Subject: Six-axis robot arm for machine-loading cells

We supply handling units to machine-tool builders, who fit them into their own loading cells. They want a floor-mounted six-axis industrial robot arm that can serve two machines from one spot. We expect to take 600 a year and can pay about 15,000 euros each, without the control cabinet.

The arm must carry 16 kg, gripper included, with its wrist centre 2,107 mm from the base's vertical axis. The load's centre of mass lies within 30 mm of the centre of the tool flange. We need at least 300° of turn at the base, 150°/s on the three main axes and 320°/s on the wrist axes. It should return to a taught point, approached from the same side, within 0.05 mm.

It stands on our pedestal, whose top is 420 mm square. The cable connections may overhang at the rear. The pedestal has four anchors for 20 mm holes on 290 x 280 mm, and two 12 mm pins 340 mm apart, 112 mm in front of the centre. Tools follow ISO 9409-1-50-4-M6. The cells are lifted complete, so the arm may weigh 320 kg at most.

Our cabinet holds six servo drives and has a 220 V, 5 kVA supply. Its leads must end at the foot of the arm. Gripper builders also need 18 signal lines (30 V, 0.5 A) and an 8 mm air line at 6 bar, brought up to where the forearm begins.

The cells are full of coolant mist. The arm must reach IP65 and its wrist IP67. Some cells wait in store for up to two years without power, and the arm must still know its position afterwards.

If the control fails at full speed, each of the three main axes must be caught by a mechanical stop. A stop that is used up must be replaceable without taking the arm apart.

# The design

**What 16 kg at full reach asks for**

The worst pose is the arm stretched level. The load's centre then lies up to 2.09 m from the shoulder axis, J2, so the payload alone needs 16 × 9.81 × 2.09 = 328 N m. I estimate the links at 64 kg (upper arm), 32 kg (elbow), 16 kg (forearm) and 5 kg (wrist), with centres 0.38, 0.88, 1.6 and 2.0 m out. They add about 860 N m, which makes about 1,190 N m to hold. Every kilogram beyond the elbow is therefore expensive.

Swinging round the base in that pose, the arm has about 218 kg m². At 190°/s that is ½ × 218 × 3.32² = 1,200 J for the J1 stop.

**Dividing up 2,107 mm**

J2 stands 170 mm ahead of the vertical axis, which gives reach without lengthening J2's lever. The upper arm is 840 mm. The forearm runs 1,088 mm forward and 140 mm above the elbow axis, J3, so the reach is 170 + 840 + √(1088² + 140²) = 2,107 mm.

A parallel link could keep the J3 motor down at the shoulder. That 8.1 kg motor costs J2 only 8.1 × 9.81 × 0.84 = 67 N m, about 6%. The link would add bearings and restrict the elbow's swing, so the motor goes on the elbow.

The upper arm could be a fork around the elbow or a single beam beside it. The beam's middle lies 197 mm off the centre plane, so the 69 kg beyond it load it with a side moment of 133 N m. That is little for a closed section, and the reducers' own bearings carry each joint from one side. A fork would need a second bearing line and would enclose the motor, so I choose the beam.

**Turning the base around a cable bundle**

Fifteen cables and tubes, about 46 mm across together, have to pass J1. A motor on the axis would block them and force the bundle to wrap round the outside through 340°. I use a hollow cycloidal reducer instead, with the 2 kW motor 146 mm to one side. A 30-tooth pinion drives a 116-tooth gear, and with the reducer's 36.75 the ratio is 142. At 190°/s the motor runs at its top speed of 4,500 rpm. A fixed steel sleeve with an acetal liner of 51 mm bore keeps the grease away from the cables.

**Shoulder and elbow torque**

J2 has the same 2 kW motor, on its axis, with a ratio of 145.6. At 85% efficiency it gives 9.55 × 145.6 × 0.85 = 1,180 N m rated, and the reducer limits the peak to 3,000 N m. The rating is just short of what slow raising takes at full stretch. Holding still needs at most 1,190 / 145.6 = 8.2 N m from the motor, since friction then helps it, and long waits fully stretched are left to the motor's brake. The J1 bearing's 2,450 N m of tilt is the tighter limit in motion, and the control keeps J2 to 5.8 rad/s² when the arm is stretched.

J3 needs about 385 N m to hold. A 1.2 kW motor and a ratio of 121 give 580 N m rated, and the reducer limits the peak to 1,500 N m. At both joints the motor shaft alone centres the reducer's input gear, so the pilots of motor and reducer are finished in one holding.

**Iron below the elbow, aluminium beyond it**

Base, turret and upper arm are ductile iron, which is stiff for its price. The upper arm's waist is 140 x 92 mm with walls of about 9 mm. A 50 kN blow on the J2 stop, 136 mm from the axis, gives 6,800 N m. Taken as a rectangle, the section sees 6.8e6 × 70 / 9.8e6 = 49 MPa. Rounded corners raise this, but the iron yields at about 320 MPa. J2's 800 J would strike harder, so the sum must be redone with its new stop.

From the elbow on, the castings are A356. The barrel of the 481 mm forearm tube weighs about 2.3 kg in aluminium. In iron it would be 6 kg and cost J2 another 50 N m that it doesn't have.

At 600 a year and the target price, sand castings with milled faces beat die castings, whose tools would be spread over too few arms. Flat covers and brackets are laser-cut, and rings, sleeves and flanges are turned.

**A slim wrist with its motors close by**

The wrist motors could sit behind the elbow and drive through nested shafts about a metre long. Placing them in the fork costs J2 only 2.7 × 9.81 × 1.72 = 46 N m, and toothed belts replace the shafts. J6 continues through a pair of stock mitre gears, which are cheaper than a special gear set. Bending J5 turns J6 slightly, and the control corrects for it.

The load puts 157 N × 0.153 m = 24 N m on J5, and the wrist's own weight about 3 N m more. J5 is rated at 44 N m, J4 at 80 N m. J6 sees 4.7 N m against 22 N m. All three use strain wave reducers. J4's is hollow, for the wrist leads.

**Catching a runaway axis**

On J1 a dog meets a 24 mm steel pin, which bends to absorb the 1,200 J. The pin stands loose under a screwed keeper and lifts out with J1 at zero. J2 and J3 have polyurethane buffers on blocks let into the upper arm. One buffer takes 250 J, about what J3 carries at full speed.

**Cables, grease and stored position**

The bundle is clipped in the base and again above the sleeve, and twists freely between at under 180° a metre. Sleeved loops cross J2 and J3. The wrist leads lie in a loose coil in the forearm tube. Signal lines and air end at the elbow's rear cover.

Lip seals, O-rings and sealant close the gear rooms, and each has grease plugs except the J5 reducer, which is sealed for life. One 8.5 Ah lithium cell feeds the encoders for 8.5 / 0.0006 = 14,200 hours, or 1.6 years. That misses two years, so there are two cells, and either can be changed while the other holds the count.

**Building and servicing it**

The turret is built up on the J1 reducer, lowered over the sleeve and bolted from inside the base. The J1 and J2 drives, upper arm, elbow, forearm and finished wrist follow. The harness is drawn in before the covers close. The J4 motor comes out through the elbow's 76 x 79 mm rear mouth. Grooves or reamed holes at each joint line up at zero for a gauge.

**Check against the brief**

- Reach: met, 2,107 mm.
- 16 kg payload: to be tested. Fully stretched, slow raising needs slightly more than J2's rating by estimate, so the motor's heat over a loading cycle decides. If the cycle's effective torque exceeds 9.55 N m, J2 needs a larger motor.
- Load position: met, 27 of 44 N m at J5.
- Base turn: met, 340° against 300°.
- Speeds: met, with 175°/s the slowest main axis (150 asked) and 360°/s the slowest wrist axis (320 asked). J1 has no motor speed in reserve.
- Repeatability of 0.05 mm: to be tested. On reversal, the J1 gears' 0.26 mm of backlash gives 0.26 / (116 × 36.75) × 2,107 = 0.13 mm at the wrist.
- Mass: met, 260 kg. With base and turret, the link estimates add up to 275 kg, still inside 320 kg.
- Pedestal: met. The foot is 375 mm square on the 420 mm top and has the given holes; of the parts that stand still, only the connector box and its connections overhang, at the rear.
- Tool flange: met, 63 mm across with a 31.5 mm pilot, four M6 on a 50 mm circle and a 6 mm pin hole, as ISO 9409-1-50-4-M6 has it.
- 5 kVA supply: to be tested. The motors' ratings add up to 6.2 kW, so the control must not load all of them fully at once.
- Leads at the foot, signals and air: met. All plug in at the rear of the base; a 19-pole socket (30 V, 0.5 A) takes the 18 lines, and the air tube is 8 mm.
- IP65 and IP67: to be tested. The wrist covers' screws stand up to 168 mm apart, hence their soft 2 mm gaskets.
- Two years without power: met, 3.2 years by calculation.
- Stops: missed at J2 and J3. At J2 a full-speed overrun carries about 800 J, and its buffer takes 250 J. Before release J2 needs a stop that begins earlier in its swing and has more travel, to absorb all of this and what motor and weight add before the arm strikes the pedestal. J1 and J3 are sized only for the arm's own energy at full speed, and remain to be tested with their motors still driving. First J3's buffer needs more travel, since at its peak the motor adds 1,500 × 0.012 / 0.121 = 150 J. It must also be worked out whether 2,450 N m from J1's motor bends the pin so far that the dog slips over it; the pin would then have to be thicker. J3's aluminium lugs may yield in the fillet at their root. They are cast on the elbow and can't be changed alone, so before release that root must be thickened until a full blow leaves it unbent. The buffer passes 5 mm from the rim, which leaves no room for a larger fillet, so it has to be worked out how much the lug and the wall under it must gain. The model has none of these changes yet: it still has the short J2 stop, the 20 mm J3 buffer and the thinner J3 root.
- Replaceable stop: met at J1, where the pin lifts out. Missed at J3 as long as a full blow may bend its lugs, since they are part of the elbow casting. The buffers of J2 and J3 are bonded on, and changing them in place is to be tested.
- Price: not costed. Quotes must be set against the 15,000 euros before release. Sand castings, laser-cut covers, belts and stock mitre gears serve it.

design.py (build123d, millimetres) builds the pieces and their assembly, and ends with product, the parts list, where each made piece names the folder of its shop programs. Its other words: bodies: what moves as one, the first standing still; joins: how the copies of a body hold; joints: a tree, each at 0 in the pose drawn; couples: gears, screws, belts and cables; cables: drawn only; order: each copy with the way it comes from, and how far; show: about six seconds of the product at work; stands: false if it is held, hung or bolted down; mounted: what a wall, door or bench holds; yearly: how many are made in a year; spec: the ratings, loads, sizes and flows of such a product; drives: what moves each axis; tools: tool points with their payload; unit: two parts of one bought reducer or screw; tolerances: datums, sizes and fits that matter, by piece. Part 1 of 5:

FILE: design.py
"""Six-axis industrial robot arm, 16 kg at 2107 mm. It faces -y; the three large motors stand on its +x side."""

import functools
import math
from bisect import bisect
from collections import namedtuple
from itertools import accumulate

from build123d import *


# ---------------------------------------------------------------- axes
J2_AHEAD, J2_HIGH, UPPER_ARM, J4_RISE, FOREARM, FLANGE_OUT = 170, 500, 840, 140, 1088, 123
J2 = Vector(0, -J2_AHEAD, J2_HIGH)
J3 = J2 + (0, 0, UPPER_ARM)
J4 = J3 + (0, 0, J4_RISE)
J5 = J4 - (0, FOREARM, 0)
X, Y, Z = Vector(1, 0, 0), Vector(0, 1, 0), Vector(0, 0, 1)
STOCK, DRAFT, BLEND = 3, 1.5, 20  # the castings' machining stock, draft and large fillets
BREAK = 0.35  # cut edges that a hand meets are broken by so much before the coat; too small to draw


def oblong(u0, u1, v0, v1, radius):
    return [(u0, v0, radius), (u1, v0, radius), (u1, v1, radius), (u0, v1, radius)]


def polar(radius, angle):
    return radius * math.cos(math.radians(angle)), radius * math.sin(math.radians(angle))


def circle_of(count, pcd, first=0):
    return [polar(pcd / 2, first + 360 * k / count) for k in range(count)]


def corners_of(width, height, u=0, v=0):
    return [(u + a * width / 2, v + b * height / 2) for a, b in ((1, 1), (-1, 1), (-1, -1), (1, -1))]


def turned_by(points, angle):
    c, s = polar(1, angle)
    return [(u * c - v * s, u * s + v * c, *rest) for u, v, *rest in points]


def on(axis, level, points, centre=(0, 0, 0)):
    """Points (u, v) in the plane across an axis: u, v are y, z across x; x, z across y; x, y across z."""
    return [Vector({"X": (level, u, v), "Y": (u, level, v), "Z": (u, v, level)}[axis]) + Vector(centre) for u, v in points]


# ---------------------------------------------------------------- threads, holes, seats
Metric = namedtuple("Metric", "pitch core clearance counterbore head key")
METRIC = {3: Metric(0.5, 2.5, 3.4, 6.5, 5.5, 2.5), 4: Metric(0.7, 3.3, 4.5, 8, 7, 3), 5: Metric(0.8, 4.2, 5.5, 10, 8.5, 4), 6: Metric(1, 5, 6.6, 11, 10, 5),
          8: Metric(1.25, 6.8, 9, 15, 13, 6), 10: Metric(1.5, 8.5, 11, 18, 16, 8), 12: Metric(1.75, 10.2, 13.5, 22, 18, 10)}
POINT = 0.3  # a drill's point, in diameters
FIT, WIDE_FIT = 0.02, 0.06  # what comes off the radius of a spigot; of one from 80 up, unless it centres a gear
SHAFT_FIT = 0.01  # off the radius of a shaft that alone centres its gear
TIGHT = 0.02  # interference of dowels and of the bearings' inner rings, on the diameter; half of it for the smallest bearings
FLOAT = 0.5  # between an outer ring and the floor of its seat, so that it finds its place before it is bonded
PLUG_PITCH, EARTH_BOSS = 1, 16
CORD, THIN_CORD, GROOVE_WIDE, GROOVE_DEEP = 2.5, 1.5, 3.4, 2  # O-rings, and the groove of the thicker cord
GEAR_POSITION, MILLED_POSITION = 0.04, 0.07  # of each bore that places a spur gear, bored or turned, and milled; with all fits at their limits the pair keeps some backlash
GASKET, GASKET_SET = 1, 0.85  # flat gaskets, free and squeezed
SOFT_GASKET, SOFT_GASKET_SET = 2, 1.7  # under the wrist's covers, whose screws stand far apart: sheet of 40 Shore A
PRESSURE, J1_BACKLASH, J4_BACKLASH, MITRE_BACKLASH = math.radians(20), 0.13, 0.08, 0.08  # each gear's share; the spur gears' flanks are ground after the quench, a step that the programs leave out
DOWEL_D, DOWEL_LONG, DOWEL_IN = 6, 16, 9  # pressed so deep into one piece; the other slides over it
WASHERS = {"M8": (8.4, 16, 1.6), "M6": (6.4, 12, 1.6), "small M6": (6.4, 11, 1.6)}  # under the heads that bear on cast aluminium

Holes = namedtuple("Holes", "name kind spots out d depth sink_d sink fine", defaults=(0, 0, 0))  # spots lie on the face that bears; out points to the tool; fine: the pitch, if not coarse
Seat = namedtuple("Seat", "name at out d depth lead island", defaults=(0, 0))
Turned = namedtuple("Turned", "outside inside")  # both (radius, z), z rising
Gear = namedtuple("Gear", "module teeth z0 z1 backlash")
Key = namedtuple("Key", "shaft wide hub")  # DIN 6885; hub: from the axis to the floor of the hub's slot
KEY_22, KEY_14, KEY_10 = Key(22, 6, 13.8), Key(14, 5, 9.3), Key(10, 3, 6.4)


def clear(name, size, spots, out, depth, sink=0):
    return Holes(name, "drill", spots, out, METRIC[size].clearance, depth, METRIC[size].counterbore if sink else 0, sink)


def tapped(name, size, spots, out, depth, sink=0):
    return Holes(name, "tap", spots, out, size, depth, METRIC[size].counterbore if sink else 0, sink)


def plugged(name, spots, out, depth, sink=0, size=8):
    """Holes for the taper plugs DIN 906, M8 x 1 or M10 x 1."""
    return tapped(name, size, spots, out, depth, sink)._replace(fine=PLUG_PITCH)


def way_behind(holes, depth):
    """The tap drill goes on as a passage."""
    return Holes(f"ways behind the {holes.name}", "drill", holes.spots, holes.out, drill_of(holes)[0], depth)


def dowel_holes(spots, out, tight):
    return Holes("dowels", "ream", spots, out, DOWEL_D - TIGHT, DOWEL_IN) if tight else Holes("dowels", "ream", spots, out, DOWEL_D + TIGHT, DOWEL_LONG - DOWEL_IN + 1)


def zero_mark(at, out, long):
    """A groove along a rim. Each axis has a pair of these, or of reamed holes, one on each link: they stand in line at its zero, and take the mastering gauge."""
    return Seat("zero mark", at, out, 6, long)


def earth_points(spots, out):
    """Tapped holes in bosses that are faced bright, one for each conductor."""
    return Holes("earth screws", "tap", spots, out, 6, 13, EARTH_BOSS + 2, 2.5)


def drill_of(holes):
    """Diameter and depth of the drill that opens these holes."""
    if holes.kind == "tap":
        return holes.d - holes.fine if holes.fine else METRIC[holes.d].core, holes.depth + 2 * (holes.fine or METRIC[holes.d].pitch)
    return (round(holes.d - (0.2 if holes.d < 13 else 0.5), 1), holes.depth + 1) if holes.kind == "ream" else (holes.d, holes.depth)


def groove(name, at, out, bore, cord=CORD):
    """The face groove for an O-ring of that bore."""
    wide, deep = (size * cord / CORD for size in (GROOVE_WIDE, GROOVE_DEEP))
    return Seat(name, Vector(at), out, bore + cord + wide, deep, 0, bore + cord - wide)


# ---------------------------------------------------------------- motors
Frame = namedtuple("Frame", "side pilot pilot_high pcd screw flange collar shaft key")
FRAME_130, FRAME_60 = Frame(130, 110, 5, 145, 8, 12, 6, 55, KEY_22), Frame(60, 50, 3, 70, 5, 8, 4, 30, KEY_14)  # shafts 22 x 55 and 14 x 30
MOTOR_2KW, MOTOR_1KW, MOTOR_400W, MOTOR_200W = 217, 202, 119, 100  # lengths behind the flange
POWER_SOCKET, ENCODER_SOCKET = (112, 92), (19, 66)  # frame 130: from the motor's end, and from its axis
SMALL_SOCKETS, SMALL_SOCKET_OUT = (42, 14), 35  # frame 60: power and encoder from the motor's end; from its axis
SOCKET_D, SOCKET_GRIP, PLUG_DROP, PLUG_TAIL = 24, 8, 56, 88
SHORT_PLUG = (27, 56)  # drop and tail of the compact plugs on J1 and J2
CAP_FLUTES = 24  # round the encoder's cap
MOTOR_SEAL, J4_MOTOR_SEAL = 115, 53  # O-ring bores
MOTOR_FACE = oblong(-68, 68, -68, 68, 28)
LARGE_MOTOR_BOLTS, SMALL_MOTOR_BOLTS = circle_of(4, FRAME_130.pcd, 45), circle_of(4, FRAME_60.pcd, 45)

# ---------------------------------------------------------------- base
FOOT, FOOT_R, FOOT_UNDER, FOOT_TOP, FOOT_PAD = 375, 35, 3, 22, 90
ANCHORS, ANCHOR_D = corners_of(290, 280), 20
BASE_TOP, NECK_R, BASE_CEILING = 224, 132, 187
BELL = [(180, FOOT_TOP, 4), (173, 118, 400), (151, 187, 8), (NECK_R + 1, 192, 6)]  # radius, height
BELL_ROOM = [(146, FOOT_TOP, 4), (167, FOOT_TOP + 3, 6), (160, 116, 380), (140, 176, 10), (110, BASE_CEILING, 20)]
BOX_HALF, BOX_TOP, BOX_BACK, BOX_WALL = 122, 182, 224, 13
BOX_MID = 93
BOX_MOUTH = oblong(-93, 93, BOX_MID - 61, BOX_MID + 61, 14)
# The J1 stop is a pin that bends at 2070 N m and takes the 1200 J of an overrun in 33 degrees. Its thicker foot stays straight and stands loose in its socket, under a keeper.
# With J1 at zero it lifts into a notch of the turret ring, its bend turned to the rear, and a new one goes in the same way.
PIN_D, PIN_AT, PIN_TOP, PIN_FOOT_D, PIN_FOOT, PIN_FILLET, PIN_PLAY, PIN_NOTCH_D = 24, 150, 250, 32, 42, 2.5, 0.1, 28
SOCKET_TOP, SOCKET_FLOOR, SOCKET_R, KEEPER_AT, KEEPER_WASHER = 186, 142, 27, 173, (6.4, 18, 1.6)
FLOOR_DOWELS = [(-170, -112), (170, -112)]
FLOOR_D, FLOOR_MOUTH, FLOOR_SEAT, FLOOR_BOLTS = 324, 296, 7, circle_of(12, 310)
SHEET = 3  # floor plate, caps, cover and bracket
PLATE, PLATE_THICK = oblong(-112, 112, -81, 81, 8), 12  # thick enough for blind threads
PLATE_BOLTS = [*corners_of(206, 144), (-8, 72), (-8, -72), (103, 0), (-103, 0)]
CONNECTORS, CONNECTOR_SIZE, CONNECTOR_CUT, CONNECTOR_BOLTS = [(70, 0), (22, 0)], (43, 140), (35, 112), (32, 130)  # size 24B bulkhead housings
MODULE_PITCH = 14.65  # each frame takes six modules
BULKHEAD_D, BULKHEAD_FLATS, BULKHEAD_HOLE, BASE_BULKHEADS = 16, 20, 16.3, [(-44, 44), (-74, 44)]  # user lines, air
BASE_EARTH = earth_points(on("Y", 200, [(58, 143), (34, 143)]), Y)  # incoming, and on to the upper arm
EARTH_TERMINAL = earth_points([Vector(-60, 213, BOX_TOP + 6)], Z)  # outside, for the user's second conductor
BOARD, BOARD_THICK, BOARD_AT, STANDOFF, STANDOFF_STUD = (64, 40), 1.6, (-60, 6), 10, 5
BOARD_BOLTS = corners_of(56, 32)
# Two cells back up the encoders for three years without mains. Each lies behind a screw cap, and holds the counts while the other is changed.
BATTERIES, HOLDER_D, HOLDER_HOLE, HOLDER_FLANGE_D, HOLDER_FLATS = [(-68, -40), (-22, -40)], 32, 32.5, 40, 38  # M32 x 1.5
HOLDER_FLANGE, HOLDER_NECK, HOLDER_INSIDE, HOLDER_NUT = 4, 14, 42, 6
CELL_D, CELL_LONG, CELL_OUT = 26.2, 50, 16  # size C; how far it stands out of the plate
STAY_AT, STAY_WIDE, STAY_FOOT, STAY_LONG, STAY_BOLTS, STAY_EYE = (-2.5, 4), 48, 24, 120, [(16, -14), (16, 14)], (-10, 108)  # carries the harness's clip on the connector plate

# ---------------------------------------------------------------- J1
J1_RATIO, J1_CASE_D, J1_CASE_SPIGOT, J1_CARRIER_D, J1_BORE = 36.75, 250, 198, 180, 71  # cycloidal reducer, size 100C
J1_CARRIER_FACE, J1_CASE_UNDER = BASE_TOP - 5, BASE_TOP + 2
J1_CARRIER_BOLTS, J1_CASE_BOLTS, RING_BOLTS = circle_of(9, 142, 90), circle_of(14, 220), [polar(136, 90 + side * a) for side in (1, -1) for a in (12, 36, 72, 108, 144)]  # clear of the dog's dowel and the pin's notch
J1_DRAIN, DRAIN_D, DRAIN_SEAL, DRAIN_Z, J1_DOWEL = polar(71, 190), 6, 9, 205, polar(71, 350)  # old grease leaves through the carrier and the base's neck
RING_R, RING_UNDER, TURRET_UNDER, RIM_TOP = 146, 280, 298, 325
GEAR_ROOM_D, GEAR_ROOM_TOP, RING_SPIGOT = 242, 339, 3
RING_SEALS = (236, 250)  # O-ring bores under and above the ring
CENTRE_GEAR, J1_PINION, J1_GEAR_AT = Gear(2, 116, 0, 16, J1_BACKLASH), Gear(2, 30, 44, 62, J1_BACKLASH), 320
CENTRE_GEAR_BORE, CENTRE_GEAR_WEB, CENTRE_GEAR_BOLTS = 90, 9, circle_of(8, 112)
J1_OFFSET = CENTRE_GEAR.module * (CENTRE_GEAR.teeth + J1_PINION.teeth) / 2
Bearing = namedtuple("Bearing", "bore outside wide")
BEARING_6816, BEARING_6813, BEARING_6000 = Bearing(80, 100, 10), Bearing(65, 85, 10), Bearing(10, 26, 8)
J1_SEAL, J4_SEAL, J5_SEAL, SHAFT_SEAL = Bearing(65, 80, 8), Bearing(32, 45, 7), Bearing(65, 80, 8), Bearing(14, 28, 7)  # DIN 3760 lip seals
J1_BEARING_AT, J1_SEAL_AT, SEAL_TRACK = 340, 352, 20
SLEEVE_BORE, SLEEVE_FLANGE, SLEEVE_SEAT, SLEEVE_TOP, SLEEVE_BOLTS, HUB_SEAL = 57, 110, J1_CARRIER_FACE - 8, 366, circle_of(4, 96, 45), 75
LINER_BORE, LINER_UNDER, LINER_COLLAR = 51, BASE_CEILING - 2, 4.5  # keeps the twisting harness off the steel
DOG_STEPS, DOG_DEEP, DOG_AHEAD, DOG_BOLTS = [(82, 12), (36, 26), (16, 52)], 34, 143, [(-30, 9), (30, 9)]  # width and height of flange, shoulder and post
DOG_DOWEL, DOG_DOWEL_AT, DOG_DOWEL_IN = 10, 136, 16  # through the ring, and so deep into dog and turret
PAD, PAD_THICK, BUFFER, OVERRUN = 22, 3, (24, 24, 20), 2  # the dog's pads; the buffers of J2 and J3, which meet so many degrees past the range
# A buffer is of polyurethane, 55 Shore D. It takes the 250 J of an overrun of J3 in 12 mm and at 50 kN, and is then replaced.

# ---------------------------------------------------------------- harness
HARNESS = {  # each cable's diameter and its spot in the bundle
    "J1 power": (11, polar(17.5, 22)), "J1 encoder": (6, polar(15.5, -12)), "J2 power": (11, polar(17.5, -46)), "J2 encoder": (6, polar(15.5, -80)), "earth": (4, polar(15.5, 53)),
    "J3 power": (9, polar(15.5, 83)), "J3 encoder": (6, polar(15.5, 117)), "J4 power": (8, polar(15.5, 149)), "J4 encoder": (6, polar(15.5, 181)), "user lines": (8, polar(15.5, 213)), "air": (8, polar(15.5, 248)),
    "J5 power": (8, (0, 4.6)), "J5 encoder": (6, (-6.6, 0)), "J6 power": (8, (0, -4.6)), "J6 encoder": (6, (6.6, 0))}
GRIP, HARNESS_SQUEEZE, WIDE_SQUEEZE = 20, 1.2, 1.8  # length of the split rubber inserts that grip and seal the cables, and how far they are squeezed
Clip = namedtuple("Clip", "bore reach")  # a steel band round an insert; reach: from its middle to its screw
LARGE_CLIP, SMALL_CLIP, CLIP_BAND = Clip(54, 42), Clip(44, 32), 1.5
GLAND_D, GLAND_HOLE, GLAND_FLATS, GLAND_THREAD, GLAND_LONG, GLAND_GRIP_AT, GLAND_NUT = 50, 50.5, 60, 14, 36, 6, 6  # M50 x 1.5, at both ends of the loops outside J2 and J3
GUARD_D = 46  # the protective sleeve over each loop
COIL_R, COIL_TURNS, COIL_PITCH, COIL_AT, COIL_LEAD_IN = 27, 4, 92, 26, (2, 6, 12, 19, 25)  # the wrist's four leads lie in a loose coil in the forearm tube; the radii of its first turn

# ---------------------------------------------------------------- turret
DECK_R, DECK_TOP, BOSS_R, BOSS_TOP = 139, 354, 60, 365
CHIMNEY_R, CHIMNEY_UNDER, CHIMNEY_TOP, CLIP_ROOM_R, TURRET_CLIP_AT = 41, 371, 386, 33, 399  # the turret closes over the sleeve, round the harness's seal
J2_RIM, J2_SEAT, J2_MOTOR_AT, J2_POCKET = -98, -64, 0, 103  # x of the shell's rim, the reducer's seat and the motor's face; radius of the motor's pocket
HOOD = [(312, -137, 137, -137, 137, 2, 0), (326, -132, 143, -138, 141, 2, 0), (345, -85, 157, -132, 141, 2, 0), (365, -30, 186, -128, 140, 2, 0), (385, 5, 226, -157, 136, 2, 0),
        (410, 27, 263, -195, 138, 2, 0), (445, 38, 288, -222, 154, 2, 0), (480, 40, 299, -230, 168, 2, 0), (631, 39, 301, -230, 170, 2, 0)]  # z, rear, front, right, left
SCOOP = [(68, 660), (73, 440, 150), (152, 338), (260, 338), (260, 660)]  # x, z: the slanted mouth of the J2 shell
CABLE_WAY = [(-158, 398, 20), (-112, 362, 30), (70, 362, 30), (70, 452, 30), (-158, 452, 20)]  # y, z: the shell is open behind and under the J2 motor
PLUG_WAY, PLUG_WAY_AT = [(-188, 420), (-188, 359, 8), (-100, 359, 3), (-100, 420)], 66  # y, z, and from which x: the J2 power plug comes off with the motor in place
SEAT, SEAT_UNDER, SEAT_TOP, SUMP_R, SUMP_UNDER = 134, 333, 382, 42, 309
PINION_ROOM_D, PINION_FLOOR = 68, 317
BRACKET_R, BRACKET_ANGLE, BRACKET_SEAT = 84, 121, 351
BRACKET_WIDE, BRACKET_ASIDE, BRACKET_FOOT, BRACKET_EYE, BEND = 72, 11, 32, 120, 3
BRACKET_BOLTS, WING_LONG, WING_HIGH = [(22, BRACKET_ASIDE + v) for v in (-24, 0, 24)], 52, 22  # its wing carries the clip over the chimney

Cycloid = namedtuple("Cycloid", "ratio flange_d flange spigot_d spigot carrier_d face bolt pcd carrier_bolt carrier_bolts")
J2_REDUCER, J3_REDUCER = Cycloid(145.6, 221, 24, 186, 36, 160, 44, 10, 204, 12, 12), Cycloid(121, 183, 20, 151, 32, 130, 38, 8, 168, 10, 12)  # sizes 125N and 60N
CASE_BOLTS, CARRIER_PCD, CARRIER_TURN, INPUT_D, INPUT_END = 16, 104, 15, 40, 74
J1_RANGE, J2_RANGE, J3_RANGE = (-170, 170), (-155, 80), (-75, 160)

# ---------------------------------------------------------------- upper arm, from J2
ARM_PARTING = -172
BEAM = [(z, -half, half, outer, inner, (2.8, 3.8), ARM_PARTING) for z, half, outer, inner in (
    (10, 104, -212, -140), (100, 95, -233, -141), (180, 84, -239, -144), (330, 73, -245, -150), (460, 70, -243, -151), (580, 72, -234, -148), (690, 79, -217, -140), (770, 84, -202, -133), (830, 84, -188, -131))]
BEAM_ROOM = [(z, -half, half, outer, inner, (2.8, 3.4), mid) for z, half, outer, inner, mid in (
    (30, 66, -200, -152, -174), (100, 76, -207, -151, -174), (180, 74, -228, -153, -174), (330, 64, -236, -159, -176), (460, 61, -234, -160, -176), (580, 63, -225, -157, -174),
    (690, 68, -205, -149, -170), (760, 66, -180, -143, -162), (810, 60, -176, -140, -160))]
Hub = namedtuple("Hub", "z radius edge outer cap inner wall reducer")  # x of the outside, the cap's seat, the face and the bolts' seats
J2_HUB, J3_HUB = Hub(0, 114, 36, -221, -217, J2_RIM - 5, -135, J2_REDUCER), Hub(UPPER_ARM, 94, 19, -195, -191, -83, -113, J3_REDUCER)
HUB_PILOT, HUB_MOUTH, CAP_D, CAP_BOLTS = 5, 128, 150, circle_of(8, 139, 22.5)
HUB_RECESS_R, HUB_RECESS, HUB_PLUG_AT = 31, 11, [(0, -18), (0, 18)]
OUTLET_AT, OUTLET_UNDER, OUTLET_WELL = 23, 15, 10  # old grease leaves by a well in the recess and a way to the hub's rear
ARM_EARTH = earth_points([Vector(-142, -28, 0)], -X)
BLOCK, BLOCK_SEAT, BLOCK_BOLTS = (46, 24, 36), -120, [(-12, 0), (12, 0)]  # stop blocks: across, radial, along x
LUG_HALF, LUG_SHOULDER = 32, 8  # each block lies in a slot, whose shoulders take the blow
J2_BLOCK_R, J3_BLOCK_R, LUG_TIP, J2_RIM_R, MARK_ANGLE = 136, 121, -108, 121, 30
LUG_FACE = BLOCK[0] / 2 + BUFFER[2]
J2_LUG_ROOT = 102  # the turret's lugs start inside the shell over their whole width
HATCH_AT, HATCH_D, HATCH_MOUTH, HATCH_THICK, HATCH_DEEP = Vector(-232, 0, 560), 100, 72, 4, 13  # the boss on the arm's far side
HATCH_BOLTS, HATCH_SEAL, HATCH_SPIGOT, HATCH_BOSS_R = circle_of(4, 89, 45), 76, 3, 63  # the inner boss keeps the wall whole round the lid's face
CLIP_BOSS_AT, CLIP_BOSS_D = Vector(-168, -14, HATCH_AT.Z), 24  # on the wall opposite: the harness's clip is tightened through the open hatch

# ---------------------------------------------------------------- elbow, from J3
J3_RIM, J3_SEAT, J3_MOTOR_AT, J3_CAVITY = -78, -50, 34, -1
J3_SHELL = [(104, J3_RIM - STOCK), (117, 0, 480), (100, 165)]  # radius, x
J3_MOUTH = Plane((112, 0, 0), z_dir=(1, 0.3, -0.22))  # cut back behind and below, for the plugs
J3_POCKET, J3_POCKET_FLAT = 90, 76
ELBOW_FRONT, ELBOW_BACK, ELBOW_WALL, RIDGE_WALL, FRONT_WALL, BACK_WALL = -170, 92, 7, 5, 18, 11
HOUSING = [(ELBOW_FRONT - 50, 70, 210, -76, 100, 3.6, 0), (-100, 70, 209, -76, 102, 3.6, 0), (-10, 72, 208, -76, 101, 3.4, 0), (45, 75, 202, -73, 96, 3.2, 0), (ELBOW_BACK + 6, 85, 181, -60, 72, 3.2, 0)]
RIDGE = [(ELBOW_FRONT - 50, 150, 252, -49, 49, 2.7, 0), (-110, 150, 253, -49, 49, 2.7, 0), (-50, 150, 247, -48, 48, 2.7, 0), (10, 150, 228, -43, 43, 2.6, 0), (55, 150, 194, -32, 32, 2.6, 0)]
GUSSETS, GUSSET_WIDE, GUSSET_BACK = [(105, -206, 56, 14), (-55, -89, 42, 24)], 20, -40  # z, y of the two crests, x of their flanks, depth of the hollow web between them
GUSSET_ROOM, GUSSET_ROOM_X = [(-152, 110), (-152, 66, 12), (-117, 20, 6), (-80, 20), (-50, 110)], (-26, 32)  # y, z; the gussets are cored from above
# The J3 stop's lugs are buttresses. Plan: radius, and distance behind the face that the buffer meets; side: that distance, and x. The front one is larger, to bear an overrun
Lug = namedtuple("Lug", "angle way root plan side")
LUG_NOSE = [(-46, J3_RIM + 2, 8), (-0.6, J3_RIM - 1, 6), (0, LUG_TIP, 2), (30, LUG_TIP, 10)]
J3_LUGS = [Lug(J3_RANGE[1] + OVERRUN - 90, 1, -58, [(92, -52), (128, -52, 10), (148, -14, 10), (138, 41, 8), (70, 41)], [(-58, -56), *LUG_NOSE, (44, -80), (46, -56)]),
           Lug(J3_RANGE[0] - OVERRUN - 90, -1, -38, [(98, -40), (134, -3, 6), (130, 26, 12), (84, 62), (50, 62)], [(-58, -36), *LUG_NOSE, (66, -90), (68, -36)])]
LUG_RIB, LUG_RIB_ENDS = [(98, -40), (98, -103), (121, -103, 5), (123, -40)], (100, 160)  # radius, x; it joins the two along the rim, between these angles
LUG_BOSS, LUG_BOSS_AT = oblong(-46, 48, 80, 165, 20), -48  # backs the rear lug, inside the wall
TOP_PADS, TOP_PAD_Y, TOP_PAD_Z = 50, -125, 256  # four M6 on a square, for accessories
MOTOR_GATE = oblong(-33, 33, J4_RISE - 34, J4_RISE + 95, 8)  # x, z: the J4 motor and the liner's flange pass the front wall
ELBOW_COVER_AT, ELBOW_COVER, ELBOW_MOUTH = (0, 143.5), oblong(-50, 50, -51, 51, 18), oblong(-38, 38, -39.5, 39.5, 8)  # the J4 motor goes in and out by this mouth
COVER_PAD, ACCESS_AT, ACCESS_R, ACCESS_WALL = [(-52, 120, 18), (52, 120, 18), (52, 196.5, 18), (0, 197.5), (-52, 196.5, 18)], 2, 9, 10  # x, z; two plugged holes let a key reach the J4 motor's upper screws
ELBOW_COVER_BOLTS, ELBOW_BULKHEADS = [*corners_of(52, 91), *corners_of(88, 46)], [(19, 19), (19, -19), (-19, 19), (-19, -19)]  # user lines, air, the two J3 leads
ENTRY_AT, ENTRY_WALL, ENTRY_FACE_D = Vector(-74, -85, J4_RISE), 6, 72  # where the harness enters the elbow

# ---------------------------------------------------------------- J4; its pieces run forward along their z, y up
CASE_FRONT, CASE_PLATE, CASE_NECK_R, CASE_ROOM_D, CASE_EAR_R = 45, 14, 77, 122, 10
CASE_PAD = oblong(-69, 93, -56, 58, 30)
CASE_BOLTS_AT, CASE_TOP_BOLTS = [polar(52, a) for a in (35, -13, -70, 145, 193, 250)], [(-41, 72), (41, 72)]  # the upper two hold the face shut under the forearm's weight
CASE_DOWELS = [(-54, -40), (72, 30)]
J4_GEAR, J4_PINION, J4_GEAR_AT = Gear(1.5, 52, 0, 12, J4_BACKLASH), Gear(1.5, 30, 11, FRAME_60.shaft + 0.5, J4_BACKLASH), 16
J4_OFFSET = J4_GEAR.module * (J4_GEAR.teeth + J4_PINION.teeth) / 2
J4_RATIO, J4_FLANGE_D, J4_FLANGE, J4_OUTPUT_D, J4_FACE, J4_PILOT_D, J4_INPUT_D = 50, 142, 24, 114, 40, 60, 45  # strain wave reducer, size 32, hollow
J4_CASE_BOLTS, J4_OUTPUT_BOLTS, J4_GEAR_BOLTS, J4_SLEEVE_BOLTS = circle_of(12, 132, 15), circle_of(12, 100), circle_of(4, 59, 45), circle_of(3, 46, 90)
J4_SLEEVE_BORE, J4_SLEEVE_LONG = 28, 87
J4_LINER_BORE, J4_LINER_LONG, J4_LINER_FLANGE_D, J4_LINER_FLANGE, J4_LINER_BOLTS = 23, 96, 61, 4, circle_of(2, 53)  # it stands still with the leads, inside the turning sleeve
BLUE_D, BLUE_LONG, COLLAR_D, COLLAR_LONG = 148, 39, 146, 24

# ---------------------------------------------------------------- forearm tube, from its rear face; fork and wrist, from J5
TUBE_REAR = ELBOW_FRONT - CASE_FRONT - J4_FACE - COLLAR_LONG
FORK_BACK, FORK_HALF, CHEEK_IN, THROAT, POCKET_FLOOR = 328, 74, 49.5, 122, 59
TUBE_LONG, TUBE_FLANGE, TUBE_FLANGE_D, TUBE_WALL = FOREARM + TUBE_REAR - FORK_BACK, 13, 142, 6
TUBE_SPIGOT_D, TUBE_SPIGOT, TUBE_BORE, TUBE_SEAL_D, TUBE_SEAL = 80, 4, 64, 68, 12
COLLAR_DOWEL, FORK_DOWEL = (-64, 0), (-56, 0)  # they clock the tube at both ends
WRIST_LEADS = {"J5 power": (1, -26), "J5 encoder": (-9, -25), "J6 power": (11, -25), "J6 encoder": (-17, -21)}  # where they leave the tube
Coupling = namedtuple("Coupling", "y high long key")  # key: the side on which its coding rib stands
COUPLING_WIDE, COUPLING_EAR = 11, 9.5  # the wrist motors' leads are plugged under the left cover; no plug fits another's socket
COUPLINGS = {"J6 encoder": Coupling(224, 11, 42, -1), "J5 encoder": Coupling(244, 11, 42, 1), "J5 power": Coupling(264, 13, 36, 1), "J6 power": Coupling(284, 13, 36, -1)}
LEAD_WINDOWS = [oblong(217, 293, side * 14, side * 46, 5) for side in (1, -1)]
TUBE = [(55, TUBE_FLANGE + 2), (52, 70, 300), (47, 215, 2500), (53, TUBE_LONG - 70, 300), (51, TUBE_LONG - TUBE_FLANGE - 2)]  # radius, z
TUBE_BOLTS, FORK_BOLTS, FORK_PAD = circle_of(12, 128, 15), corners_of(110, 62), [(-68, -52, 30), (0, -53.5), (68, -52, 30), (68, 52, 30), (0, 53.5), (-68, 52, 30)]
SIDE = [(-59, 52, 16), (-54, -51, 16), (140, -59, 1500), (321, -57, 30), (321, 57, 36), (140, 59, 1500)]  # y, z of the fork's side
BELT_POCKET = [(-47, -47, 47), (300, -47, 14), (300, 47, 14), (-47, 47, 47)]
FORK_ROOM = oblong(THROAT + 8, FORK_BACK - 21, -49, 49, 10)
COVER_BOLTS = [(-45, 42), (-40, -39), (89, 51.5), (89, -51.5), (257, 51.5), (257, -51.5)]
GASKET_BULGE, GASKET_WINDOW = 1, [(-47, -47, 47), (313, -47, 20), (313, 47, 26), (-47, 47, 47)]  # the gasket is a narrow strip, set back from the rim so that it can bulge
COVER_UNDER, COVER_RIM, COVER_TOP, COVER_WALL, COVER_SEAT = FORK_HALF + SOFT_GASKET_SET, 83, 95, 4, 80
PANEL = [(-43, 44, 14), (-37, -42, 14), (140, -46, 1500), (306, -46, 30), (306, 48, 34), (140, 51, 1500)]
COVER_SEAM_AT, COVER_SEAM, COVER_SEAM_DEEP = 272, 3, 0.8  # a seam crosses the cover behind its rear screws; the end beyond it is cast in one with it
COVER_ROOM = oblong(-25, 283, -30, 30, 22)
J5_BELT, J6_BELT, BELT_PITCH, PULLEY_TEETH, BELT_WIDE, BELT_BACK = 170, 250, 5, 24, 9, 1.7  # centre distances of HTD 5M-460 and 5M-620
PULLEY_R = PULLEY_TEETH * BELT_PITCH / math.tau - 0.57
PULLEY_HUB, PULLEY_TEETH_AT, PULLEY_SEAT, PULLEY_FLANGE, PULLEY_GROOVE, PULLEY_DEEP = 70, (75.5, 85.5), 81, 2, 3.2, 2.2  # from the fork's middle
SET_HUB_R, SET_HUB_AT, SET_SCREW_AT = 14, 65, 69.5  # the motor pulley's hub
MOTOR_PLATE, MOTOR_PLATE_THICK, MOTOR_PLATE_BOLTS, SLOT_TRAVEL = oblong(-36, 36, -46, 46, 6), 6, corners_of(46, 79), 5
WRIST_HALF, WRIST_HUB_R, WRIST_FRONT = 47, 44, 67
J6_PLUGS_AT, J6_PLUG_WAY, J6_MOUTH_D = 59, Vector(-1, 0, 1).normalized(), 46  # the J6 reducer is open behind, to a room with an inlet and an outlet of its own
J5_RATIO, J6_RATIO = 80, 50
WAVE_FLANGE_D, WAVE_FLANGE, WAVE_BODY_D, WAVE_SPIGOT_D, WAVE_FACE, WAVE_OUTPUT_D, WAVE_PILOT_D = 93, 8, 72, 70, 35, 62, 20  # strain wave reducers, size 20
WAVE_BOLTS, WAVE_JACKS, WAVE_OUTPUT_BOLTS, FLANGE_BOLTS = circle_of(8, 82, 22.5), circle_of(8, 82), circle_of(8, 32), circle_of(8, 50, 22.5)
J5_FACE, J5_WALL = POCKET_FLOOR + WAVE_FLANGE - WAVE_FACE, 7.5
J5_SEAL_AT, J5_BEARING_AT, CHEEK_OUT, CHEEK_STEP = 52, 61, 70, 54  # the right cheek is thicker, for its lip seal and bearing
CARTRIDGE_PILOT, CARTRIDGE_IN, CARTRIDGE_OUT, CARTRIDGE_FLANGE, CARTRIDGE_BOLTS = 44, 27, 58, 8, circle_of(4, 54, 45)
SHAFT_SEAL_AT = 62  # keeps the mitre gears' grease from the J6 belt
MITRE, MITRE_FACE, MITRE_FRONT = Gear(1.5, 20, 0, 0, MITRE_BACKLASH), 6.5, 11
SHAFT_ENDS, KEY_LONG, KEYS_AT = (MITRE_FRONT + 1, PULLEY_SEAT - 0.5), 8, (18, 75.5)
FLANGE_D, FLANGE_PILOT, FLANGE_PCD = 63, 31.5, 50  # ISO 9409-1-50-4-M6
ADAPTER_THICK, ADAPTER_PILOT = 11, 16  # between the reducer's own bolt circle and the flange's
FLANGE_THICK = FLANGE_OUT - WRIST_FRONT - WAVE_FACE - ADAPTER_THICK


# ---------------------------------------------------------------- sketches and lofts
def outline(points, plane=Plane.XY):
    """A face through points (u, v); a third number rounds that corner, or chamfers it if it is negative."""
    corners, spans = [Vector(*p[:2]) for p in points], []
    for k, (p, corner) in enumerate(zip(points, corners)):
        if len(p) == 2:
            spans.append([corner])
            continue
        a, b = ((other - corner).normalized() for other in (corners[k - 1], corners[(k + 1) % len(corners)]))
        if p[2] < 0:
            spans.append([corner - a * p[2], corner - b * p[2]])
            continue
        half = math.acos(a.dot(b)) / 2
        leg, rise = p[2] / math.tan(half), p[2] / math.sin(half) - p[2]
        spans.append([corner + a * leg, corner + (a + b).normalized() * rise, corner + b * leg])
    edges = []
    for span, following in zip(spans, spans[1:] + spans[:1]):
        edges += [(Edge.make_three_point_arc if len(span) == 3 else Edge.make_line)(*span)] if len(span) > 1 else []
        edges += [Edge.make_line(span[-1], following[0])] if (span[-1] - following[0]).length > 1e-6 else []
    return plane * Face(Wire(edges))


def half_section(points, axis="Z", origin=(0, 0, 0)):
    """The face (radius, height) that is revolved about an axis."""
    return outline(points, {"X": Plane.ZX, "Y": Plane.ZY, "Z": Plane.XZ}[axis]).translate(origin)


def lathe_section(piece):
    return half_section(piece.outside + piece.inside[::-1])


def ring_section(d_in, d_out, z0, z1):
    return half_section([(d_in / 2, z0), (d_out / 2, z0), (d_out / 2, z1), (d_in / 2, z1)])


def inset(points, by):
    """The points of a convex outline with every side moved inward; corner radii shrink with it."""
    corners, out = [Vector(*p[:2]) for p in points], []
    middle = sum(corners, Vector()) / len(corners)
    for k, (p, corner) in enumerate(zip(points, corners)):
        normals = [(corner - other).normalized().cross(Z) for other in (corners[k - 1], corners[(k + 1) % len(corners)])]
        a, b = (n if n.dot(middle - corner) > 0 else -n for n in normals)
        moved = corner + (a + b) * (by / (1 + a.dot(b)))
        out.append((moved.X, moved.Y, *(max(r - by, 1.5) for r in p[2:])))
    return out


def drafted(points, start, end, plane=Plane.YZ, draft=DRAFT):
    """Two sections for a loft: the outline at start, and at end smaller by the draft."""
    return [outline(points, plane.offset(start)), outline(inset(points, abs(end - start) * math.tan(math.radians(draft))), plane.offset(end))]


def roofed(plane, low, high, half):
    """A prism between two ridges on x = 0 of a plane: it drafts the flat ends of a casting that is parted there."""
    fall = half * math.tan(math.radians(1.1))
    points = [(-half, low + fall), (0, low), (half, low + fall), (half, high - fall), (0, high), (-half, high - fall)]
    return Solid.extrude(outline(points, plane.offset(-400)), plane.z_dir * 800)


def cross_section(x, y0, y1, z0, z1, n, mid, slope):
    """The outline across X at x: y0 to y1 wide at height mid, z0 to z1 high. n: 2 an ellipse, 3 full, 6 nearly square; (above, below) if they differ. Both halves lean in from mid by slope, the draft."""
    y, half, edges = (y0 + y1) / 2, (y1 - y0) / 2, []
    for high, power in zip((z1 - mid, z0 - mid), n if isinstance(n, tuple) else (n, n)):
        lean = min(slope * abs(high), 0.6 * half)
        turns = [k * math.pi / 400 for k in range(401)]
        rise = [abs(math.sin(t)) ** (2 / power) if 0 < k < 400 else 0 for k, t in enumerate(turns)]
        fine = [Vector(x, y + (half - lean * r) * math.copysign(abs(math.cos(t)) ** (2 / power), math.cos(t)), mid + high * r) for t, r in zip(turns, rise)]
        run = [0, *accumulate((b - a).length for a, b in zip(fine, fine[1:]))]
        spots = [(bisect(run, s := run[-1] * k / 12) - 1, s) for k in range(1, 12)]
        points = [fine[0], *(fine[i] + (fine[i + 1] - fine[i]) * ((s - run[i]) / (run[i + 1] - run[i])) for i, s in spots), fine[-1]]
        ways = [Vector(0, -lean, way * high).normalized() * (run[-1] / 12) for way in (1, -1)]
        edges.append(Edge.make_spline(points, ways, parameters=list(range(13)), scale=False))
    return Wire(edges)


def rounded(s, depth, how):
    """Rows that close the end s over depth: a "dome", a barrel about "y" or "z" (which narrows at its tip, for draft), or "flat" with an edge of that radius."""
    x, y0, y1, z0, z1, n, mid = s
    y, out = (y0 + y1) / 2, []
    for f in (0.12, 0.2, 0.3, 0.4, 0.5, 0.6, 0.7, 0.8, 0.87, 0.93, 0.97, 0.99, 1):
        fy, fz = {"dome": (f, f), "y": (1, f), "z": (f, 1 - (1 - f) ** 4 * 1.3), "flat": (1, 1)}[how]
        edge = abs(depth) * (1 - f) * (how == "flat")
        out.append((x + depth * (1 - math.sqrt(1 - f * f)), y + (y0 - y) * fy + edge, y + (y1 - y) * fy - edge, mid + (z0 - mid) * fz + edge, mid + (z1 - mid) * fz - edge, n, mid))
    return out


def even(rows):
    """Rows at even steps, on curves that pass through the given ones and never overshoot them: a loft through uneven sections bulges."""
    flat = [(*r[:5], *(r[5] if isinstance(r[5], tuple) else (r[5], r[5])), r[6]) for r in rows]
    steps = [math.hypot(b[0] - a[0], max(abs(v - u) for u, v in zip(a[1:5], b[1:5]))) for a, b in zip(flat, flat[1:])]
    rates = [[(v - u) / h for u, v in zip(a, b)] for a, b, h in zip(flat, flat[1:], steps)]
    slopes = [rates[0], *([2 * p * q / (p + q) if p * q > 0 else 0 for p, q in zip(a, b)] for a, b in zip(rates, rates[1:])), rates[-1]]
    out, count = [], min(max(round(sum(steps) / 15), 20), 40)
    for i in range(count):
        s, k = i * sum(steps) / (count - 1), 0
        while k < len(steps) - 1 and s > steps[k]:
            s, k = s - steps[k], k + 1
        t, h = s / steps[k], steps[k]
        r = [(1 + 2 * t) * (1 - t) ** 2 * a + t * (1 - t) ** 2 * h * p + t * t * (3 - 2 * t) * b + t * t * (t - 1) * h * q for a, b, p, q in zip(flat[k], flat[k + 1], slopes[k], slopes[k + 1])]
        out.append((*r[:5], (r[5], r[6]), r[7]))
    return out


def laid(rows, wall, start, end, past):
    """The rows of a body or of its room, with their ends closed."""
    rows = [(*r[:5], r[5] if len(r) > 5 else 2.5, r[6] if len(r) > 6 else (r[3] + r[4]) / 2) for r in rows]
    if wall:
        slope = lambda k, i: (rows[min(k + 1, len(rows) - 1)][i] - rows[max(k - 1, 0)][i]) / (rows[min(k + 1, len(rows) - 1)][0] - rows[max(k - 1, 0)][0])
        rows = [(r[0], *(r[i] + wall * math.hypot(1, slope(k, i)) * (1 if i % 2 else -1) for i in range(1, 5)), *r[5:]) for k, r in enumerate(rows)]
    for way, how in ((1, start), (-1, end)):
        first, rest = (rows[0], rows[1:]) if way > 0 else (rows[-1], rows[-2::-1])
        first = (first[0] + way * (wall if how else -past * bool(wall)), *first[1:])
        rows = ((rounded(first, way * max(how[0] - wall, 1), how[1]) if how else [first]) + rest)[::way]
    return even(rows)


def body(rows, wall=0.0, start=None, end=None, past=1.0, at=Plane.YZ):
    """A smooth solid along the plane's X through rows (x, y0, y1, z0, z1, n, mid), drafted to both sides of mid.
    start, end: (depth, how) closes that end; None cuts it square. With wall: the room inside, which runs past an open end."""
    rows = laid(rows, wall, start, end, past)
    near = [(rows[max(k - 1, 0)], rows[min(k + 1, len(rows) - 1)]) for k in range(len(rows))]
    steep = [min(math.hypot(1, max(abs(b[1] - a[1]), abs(b[2] - a[2])) / (b[0] - a[0])), 4) for a, b in near]
    return Solid.make_loft([at * cross_section(*r, math.tan(math.radians(DRAFT)) * s) for r, s in zip(rows, steep)])


UPRIGHT = Plane(origin=(0, 0, 0), x_dir=Z, z_dir=X)  # rows run up; their y points forward, their z to the motors


def drilled(*groups):
    """What drills, taps and reamers take out: threads at their major diameter, the drill's point below."""
    cutters = []
    for h in groups:
        drill, deep = drill_of(h)
        wall = [(h.d / 2, 0), (h.d / 2, -h.depth)] + ([(drill / 2, -h.depth), (drill / 2, -deep)] if deep > h.depth else [])
        mouth = [(0, h.sink), (h.sink_d / 2, h.sink), (h.sink_d / 2, 0)] if h.sink else [(0, 0)]
        one = Solid.revolve(half_section([*mouth, *wall, (0, -deep - POINT * drill)]), 360, Axis.Z)
        cutters += [one.moved(Plane(spot, z_dir=h.out).location) for spot in h.spots]
    return cutters


def bored(*seats):
    """What is milled out for round seats and grooves, with their lead-in chamfers."""
    cutters = []
    for s in seats:
        r = s.d / 2
        mouth = [(r + s.lead, 0), (r, -s.lead)] if s.lead else [(r, 0)]
        cutters.append(Solid.revolve(half_section([(s.island / 2, 0), *mouth, (r, -s.depth), (s.island / 2, -s.depth)]), 360, Axis.Z).moved(Plane(s.at, z_dir=s.out).location))
    return cutters


def blended(one, other, radius):
    """The union of two bodies, with a fillet along the edges where they meet."""
    near = lambda edge, solid: all(solid.shell().distance_to(edge @ t) < 0.01 for t in (0.3, 0.6))
    union = one.solid() + other.solid()
    return union.fillet(radius, [edge for edge in union.edges() if near(edge, one) and near(edge, other)])


def revolved(points, axis, origin=(0, 0, 0)):
    return Solid.revolve(half_section(points, axis, origin), 360, Axis(origin, {"X": X, "Y": Y, "Z": Z}[axis]))


def earth_bosses(points, high):
    return [Solid.make_cylinder(EARTH_BOSS / 2, high, Plane(spot + points.out * 2, z_dir=-points.out)) for spot in points.spots]


def involute_teeth(gear, turn=0):
    """The outline of a spur gear, with a tooth on +x before it is turned."""
    pitch = gear.module * gear.teeth / 2
    base, tip, root = pitch * math.cos(PRESSURE), pitch + gear.module, pitch - 1.25 * gear.module
    unwound = lambda r: math.tan(math.acos(base / r)) - math.acos(base / r)
    half = lambda r: math.degrees((math.pi * gear.module / 2 - gear.backlash) / (2 * pitch) + unwound(pitch) - unwound(max(r, base)))
    radii, step, edges = [root + (tip - root) * k / 4 for k in range(5)], 360 / gear.teeth, []
    for k in range(gear.teeth):
        at = turn + k * step
        up, down = [polar(r, at - half(r)) for r in radii], [polar(r, at + half(r)) for r in radii[::-1]]
        edges += [Edge.make_spline([Vector(p) for p in up]), Edge.make_three_point_arc(up[-1], polar(tip, at), down[0]), Edge.make_spline([Vector(p) for p in down]),
                  Edge.make_three_point_arc(down[-1], polar(root, at + step / 2), polar(root, at + step - half(root)))]
    return Face(Wire(edges))


def keyway(key, z):
    """The slot in a hub, on its +x side."""
    return outline([(0, -key.wide / 2), (key.hub, -key.wide / 2), (key.hub, key.wide / 2), (0, key.wide / 2)], Plane.XY.offset(z))


# ================================================================ castings: skin, room, then what is machined
# ---------------------------------------------------------------- base
BASE_SEATS = [Seat("J1 carrier pilot", Z * BASE_TOP, Z, J1_CARRIER_D, BASE_TOP - J1_CARRIER_FACE, 1), Seat("sleeve flange", Z * J1_CARRIER_FACE, Z, SLEEVE_FLANGE, J1_CARRIER_FACE - SLEEVE_SEAT, 0.5),
              Seat("floor plate", Vector(), -Z, FLOOR_D + 2, FLOOR_SEAT)]
DRAIN_GROOVE = groove("drain O-ring", (*J1_DRAIN, J1_CARRIER_FACE), Z, DRAIN_SEAL, THIN_CORD)
CARRIER_HOLES = clear("J1 carrier screws", 12, on("Z", BASE_CEILING + 3, J1_CARRIER_BOLTS), -Z, 30, sink=6)
PIN_SOCKET = Seat("socket of the stop pin", Vector(0, PIN_AT, SOCKET_TOP + 8), Z, PIN_FOOT_D, SOCKET_TOP + 8 - SOCKET_FLOOR)
KEEPER_HOLE = Holes("keeper screw", "tap", [Vector(0, KEEPER_AT, SOCKET_FLOOR + PIN_FOOT + 2 * PIN_PLAY)], Z, 6, 12, KEEPER_WASHER[1] + 2, 3)
J1_OUTLET = plugged("J1 outlet plug", [Vector(-NECK_R - 1, J1_DRAIN[1], DRAIN_Z)], -X, 14)
J1_OUTLET_WAY, J1_ZERO = way_behind(J1_OUTLET, NECK_R + 4 + J1_DRAIN[0]), Holes("J1 zero hole", "ream", [Vector(0, -147, 200)], -Y, 8, 14)
BASE_HOLES = [Holes("anchors", "drill", on("Z", FOOT_TOP - 2, ANCHORS), Z, ANCHOR_D, FOOT_TOP, 36, 5), tapped("sleeve screws", 4, on("Z", SLEEVE_SEAT, SLEEVE_BOLTS), Z, 10), CARRIER_HOLES,
              tapped("floor plate screws", 5, on("Z", FLOOR_SEAT, FLOOR_BOLTS), -Z, 10), Holes("floor dowels", "ream", on("Z", 0, FLOOR_DOWELS), -Z, 12, 14),
              tapped("connector plate screws", 5, on("Y", BOX_BACK, PLATE_BOLTS, Z * BOX_MID), Y, 10), J1_ZERO, BASE_EARTH, dowel_holes(on("Z", J1_CARRIER_FACE, [J1_DOWEL]), Z, tight=True),
              Holes("drain", "drill", [DRAIN_GROOVE.at], Z, DRAIN_D, J1_CARRIER_FACE - DRAIN_Z), J1_OUTLET, J1_OUTLET_WAY, KEEPER_HOLE, EARTH_TERMINAL]

@functools.cache
def base_skin():
    half, pad = FOOT / 2, FOOT_PAD / 2
    with BuildPart() as p:
        loft(drafted(oblong(-half, half, -half, half, FOOT_R), FOOT_UNDER, FOOT_TOP, Plane.XY, 2))
        fillet(p.edges().group_by(Axis.Z)[-1], 3)
        for x, y in corners_of(FOOT - FOOT_PAD - 2, FOOT - FOOT_PAD - 2):
            loft(drafted(oblong(x - pad, x + pad, y - pad, y + pad, FOOT_R - 1), FOOT_UNDER, -STOCK, Plane.XY, 5))
        revolve(half_section([(0, FOOT_TOP - 4), (half - 4, FOOT_TOP - 4), (half - 4, FOOT_TOP - 0.5), *BELL, (NECK_R, BASE_TOP + STOCK), (0, BASE_TOP + STOCK)]), Axis.Z)
        with BuildPart():  # connector box
            loft(drafted(oblong(-BOX_HALF, BOX_HALF, 60, BOX_BACK + 5.5, 7), FOOT_UNDER, BOX_TOP, Plane.XY, 1.1))
            fillet(edges().group_by(Axis.Z)[-1], 3)
        loft(drafted(oblong(-SOCKET_R, SOCKET_R, NECK_R - 20, KEEPER_AT + 15, 20), BOX_TOP - 1, SOCKET_TOP, Plane.XY, 5))  # socket of the stop pin
        x, y, z = EARTH_TERMINAL.spots[0]
        with Locations((x, y, BOX_TOP - 1)):
            Cone(EARTH_BOSS / 2 + 0.5, EARTH_BOSS / 2, z + 3 - BOX_TOP, align=(Align.CENTER, Align.CENTER, Align.MIN))
        loft(drafted(oblong(-22, 22, -147, -120, 5), BOX_TOP, BASE_TOP - 3, Plane.XY, 2))  # boss for the zero hole
    return p.part


@functools.cache
def base_room():
    with BuildPart() as p:
        revolve(half_section([(0, -40), (142, -40), (147, FOOT_UNDER), *BELL_ROOM, (31, BASE_CEILING), (29, BASE_TOP + 40), (0, BASE_TOP + 40)]), Axis.Z)
        with BuildPart():
            extrude(outline(oblong(BOX_WALL + 2 - BOX_HALF, BOX_HALF - BOX_WALL - 2, FOOT_TOP + 1, BOX_TOP - BOX_WALL, 12), Plane.XZ.offset(-60)), BOX_BACK - 78, dir=Y)
            fillet(edges().group_by(Axis.Y)[-1], 5)
        extrude(outline(BOX_MOUTH, Plane.XZ.offset(-200)), BOX_BACK - 160, dir=Y)
        (right, y, z), (left, _, _) = BASE_EARTH.spots  # the earth screws' bosses hang from the roof of the box
        extrude(outline(oblong(left - 11, right + 11, z - 11, BOX_TOP, 5), Plane.XZ.offset(4 - y)), 18, dir=-Y, mode=Mode.SUBTRACT)
        add(earth_bosses(BASE_EARTH, 8), mode=Mode.SUBTRACT)
        revolve(half_section([(0, SOCKET_FLOOR - 10), (SOCKET_R, SOCKET_FLOOR - 10, 12), (SOCKET_R + 2, BASE_TOP), (0, BASE_TOP)], origin=Y * PIN_AT), Axis(Y * PIN_AT, Z), mode=Mode.SUBTRACT)
    return p.part


def make_base():
    with BuildPart() as p:
        add(base_skin())
        add(base_room(), mode=Mode.SUBTRACT)
        with Locations((0, BOX_BACK, 0)):
            Box(400, 500, 300, align=(Align.CENTER, Align.MAX, Align.MIN), mode=Mode.INTERSECT)
        revolve(ring_section(0, 2 * NECK_R + 4, BASE_TOP, BASE_TOP + 10), Axis.Z, mode=Mode.SUBTRACT)
        add(bored(*BASE_SEATS, DRAIN_GROOVE, PIN_SOCKET), mode=Mode.SUBTRACT)
        add(drilled(*BASE_HOLES), mode=Mode.SUBTRACT)
    return p.part


# ---------------------------------------------------------------- turret
def stop_lug(radius, angle, way, root):
    """The outline (y, z) of a lug that a stop block's buffer meets when the block stands at that angle from +y."""
    near, far = (way * (LUG_FACE + k) for k in (0, 26))
    return turned_by([(root, near), (radius + BUFFER[0] / 2, near, 3), (radius + BUFFER[0] / 2 - 4, far, 6), (root, far + way * 8)], angle)


def reducer_seats(unit, centre, rim, seat):
    return [Seat("room for the reducer's flange", centre + X * rim, -X, unit.flange_d + 2, seat - rim, 0.5), Seat("reducer pilot", centre + X * seat, -X, unit.spigot_d, unit.spigot + 2, 1)]


J1_MOTOR_AT = Vector(J1_OFFSET, 0, SEAT_TOP)
TURRET_SEATS = [Seat("gear room and ring pilot", Z * TURRET_UNDER, -Z, GEAR_ROOM_D, GEAR_ROOM_TOP - TURRET_UNDER, 1),
                Seat("bearing 6816", Z * GEAR_ROOM_TOP, -Z, BEARING_6816.outside + 2 * FIT, J1_BEARING_AT + BEARING_6816.wide + FLOAT - GEAR_ROOM_TOP, 0.5),
                Seat("relief for the inner ring", Z * (J1_BEARING_AT + BEARING_6816.wide + FLOAT), -Z, 93, 1), Seat("lip seal", Z * (J1_SEAL_AT - 0.5), -Z, J1_SEAL.outside, J1_SEAL.wide + 0.5, 0.5),
                Seat("way for the sleeve", Z * (J1_SEAL_AT + J1_SEAL.wide), -Z, J1_SEAL.bore + 3, CHIMNEY_UNDER - J1_SEAL_AT - J1_SEAL.wide),
                Seat("harness seal", Z * CHIMNEY_UNDER, -Z, LARGE_CLIP.bore, CHIMNEY_TOP + 1 - CHIMNEY_UNDER),
                Seat("J1 motor pilot", J1_MOTOR_AT, Z, FRAME_130.pilot, FRAME_130.pilot_high + 1, 0.5), Seat("pinion room", J1_MOTOR_AT - Z * 6, Z, PINION_ROOM_D, SEAT_TOP - 6 - PINION_FLOOR),
                groove("J1 motor O-ring", J1_MOTOR_AT, Z, MOTOR_SEAL), *reducer_seats(J2_REDUCER, J2, J2_RIM, J2_SEAT),
                Seat("J2 motor pilot", J2 + X * (J2_SEAT + J2_REDUCER.spigot + 2), -X, FRAME_130.pilot, 30), groove("J2 motor O-ring", J2 + X * J2_MOTOR_AT, X, MOTOR_SEAL),
                zero_mark(J2 + (J2_RIM, *polar(119, MARK_ANGLE)), -X, 10)]
J1_PLUGS, J2_PLUGS = plugged("J1 grease plugs", on("Z", DECK_TOP + 2, [(5, 103), (75, 75)]), Z, 20), plugged("J2 grease plugs", on("X", J2_MOTOR_AT + 1, [(0, 82), (-82, 0)], J2), X, 30, sink=6)
SUMP_PLUG = plugged("plug of the sump", [Vector(J1_OFFSET, -SUMP_R - 2, PINION_FLOOR + 5)], -Y, 13)
BRACKET_PLACE = Rot(0, 0, BRACKET_ANGLE) * Pos(BRACKET_R, 0, BRACKET_SEAT)
BRACKET_PAD = turned_by(oblong(BRACKET_R - 6, BRACKET_R + BRACKET_FOOT + 4, BRACKET_ASIDE - BRACKET_WIDE / 2 - 4, BRACKET_ASIDE + BRACKET_WIDE / 2 + 4, 6), BRACKET_ANGLE)
TURRET_HOLES = [tapped("ring screws", 8, on("Z", TURRET_UNDER, RING_BOLTS), -Z, 18), tapped("J1 motor screws", 8, on("Z", 0, LARGE_MOTOR_BOLTS, J1_MOTOR_AT), Z, 16), J1_PLUGS,
                tapped("bracket screws", 5, [(BRACKET_PLACE * Pos(*p)).position for p in BRACKET_BOLTS], Z, 6.5),
                tapped("J2 reducer screws", 10, on("X", J2_SEAT, circle_of(CASE_BOLTS, J2_REDUCER.pcd), J2), -X, 20),
                tapped("J2 motor screws", 8, on("X", J2_MOTOR_AT, LARGE_MOTOR_BOLTS, J2), X, 16), J2_PLUGS,
                tapped("accessory screws", 8, on("X", J1_OFFSET + SEAT / 2, [(y, 346) for y in (-30, 0, 30)]), X, 12), SUMP_PLUG]
DOWEL_SLOT = oblong(-(DOG_DOWEL + TIGHT) / 2, (DOG_DOWEL + TIGHT) / 2, -DOG_DOWEL_AT - DOG_DOWEL / 2 - 0.5, -DOG_DOWEL_AT + DOG_DOWEL / 2 + 0.5, 4.5)  # the dog's dowel clocks the turret, and the spigot alone centres it
SEAT_FACE = oblong(J1_OFFSET - SEAT / 2 - 2, J1_OFFSET + SEAT / 2 + 10, -SEAT / 2 - 10, SEAT / 2 + 10, 2)
SEAT_NOTCH = oblong(70, 89, -80, -38, 3)  # the mill can't come so near the shell


def reducer_pocket(unit, seat):
    """The cast pocket that a cycloidal reducer's seat is milled from, (radius, x)."""
    flange, spigot, x = unit.flange_d / 2 + 1 - STOCK, unit.spigot_d / 2 - STOCK, seat - STOCK
    return [(0, x - 60), (flange + 1, x - 60), (flange - 0.5, x, 3), (spigot + 0.5, x, 3), (spigot - 0.5, x + unit.spigot + 2, 4)]
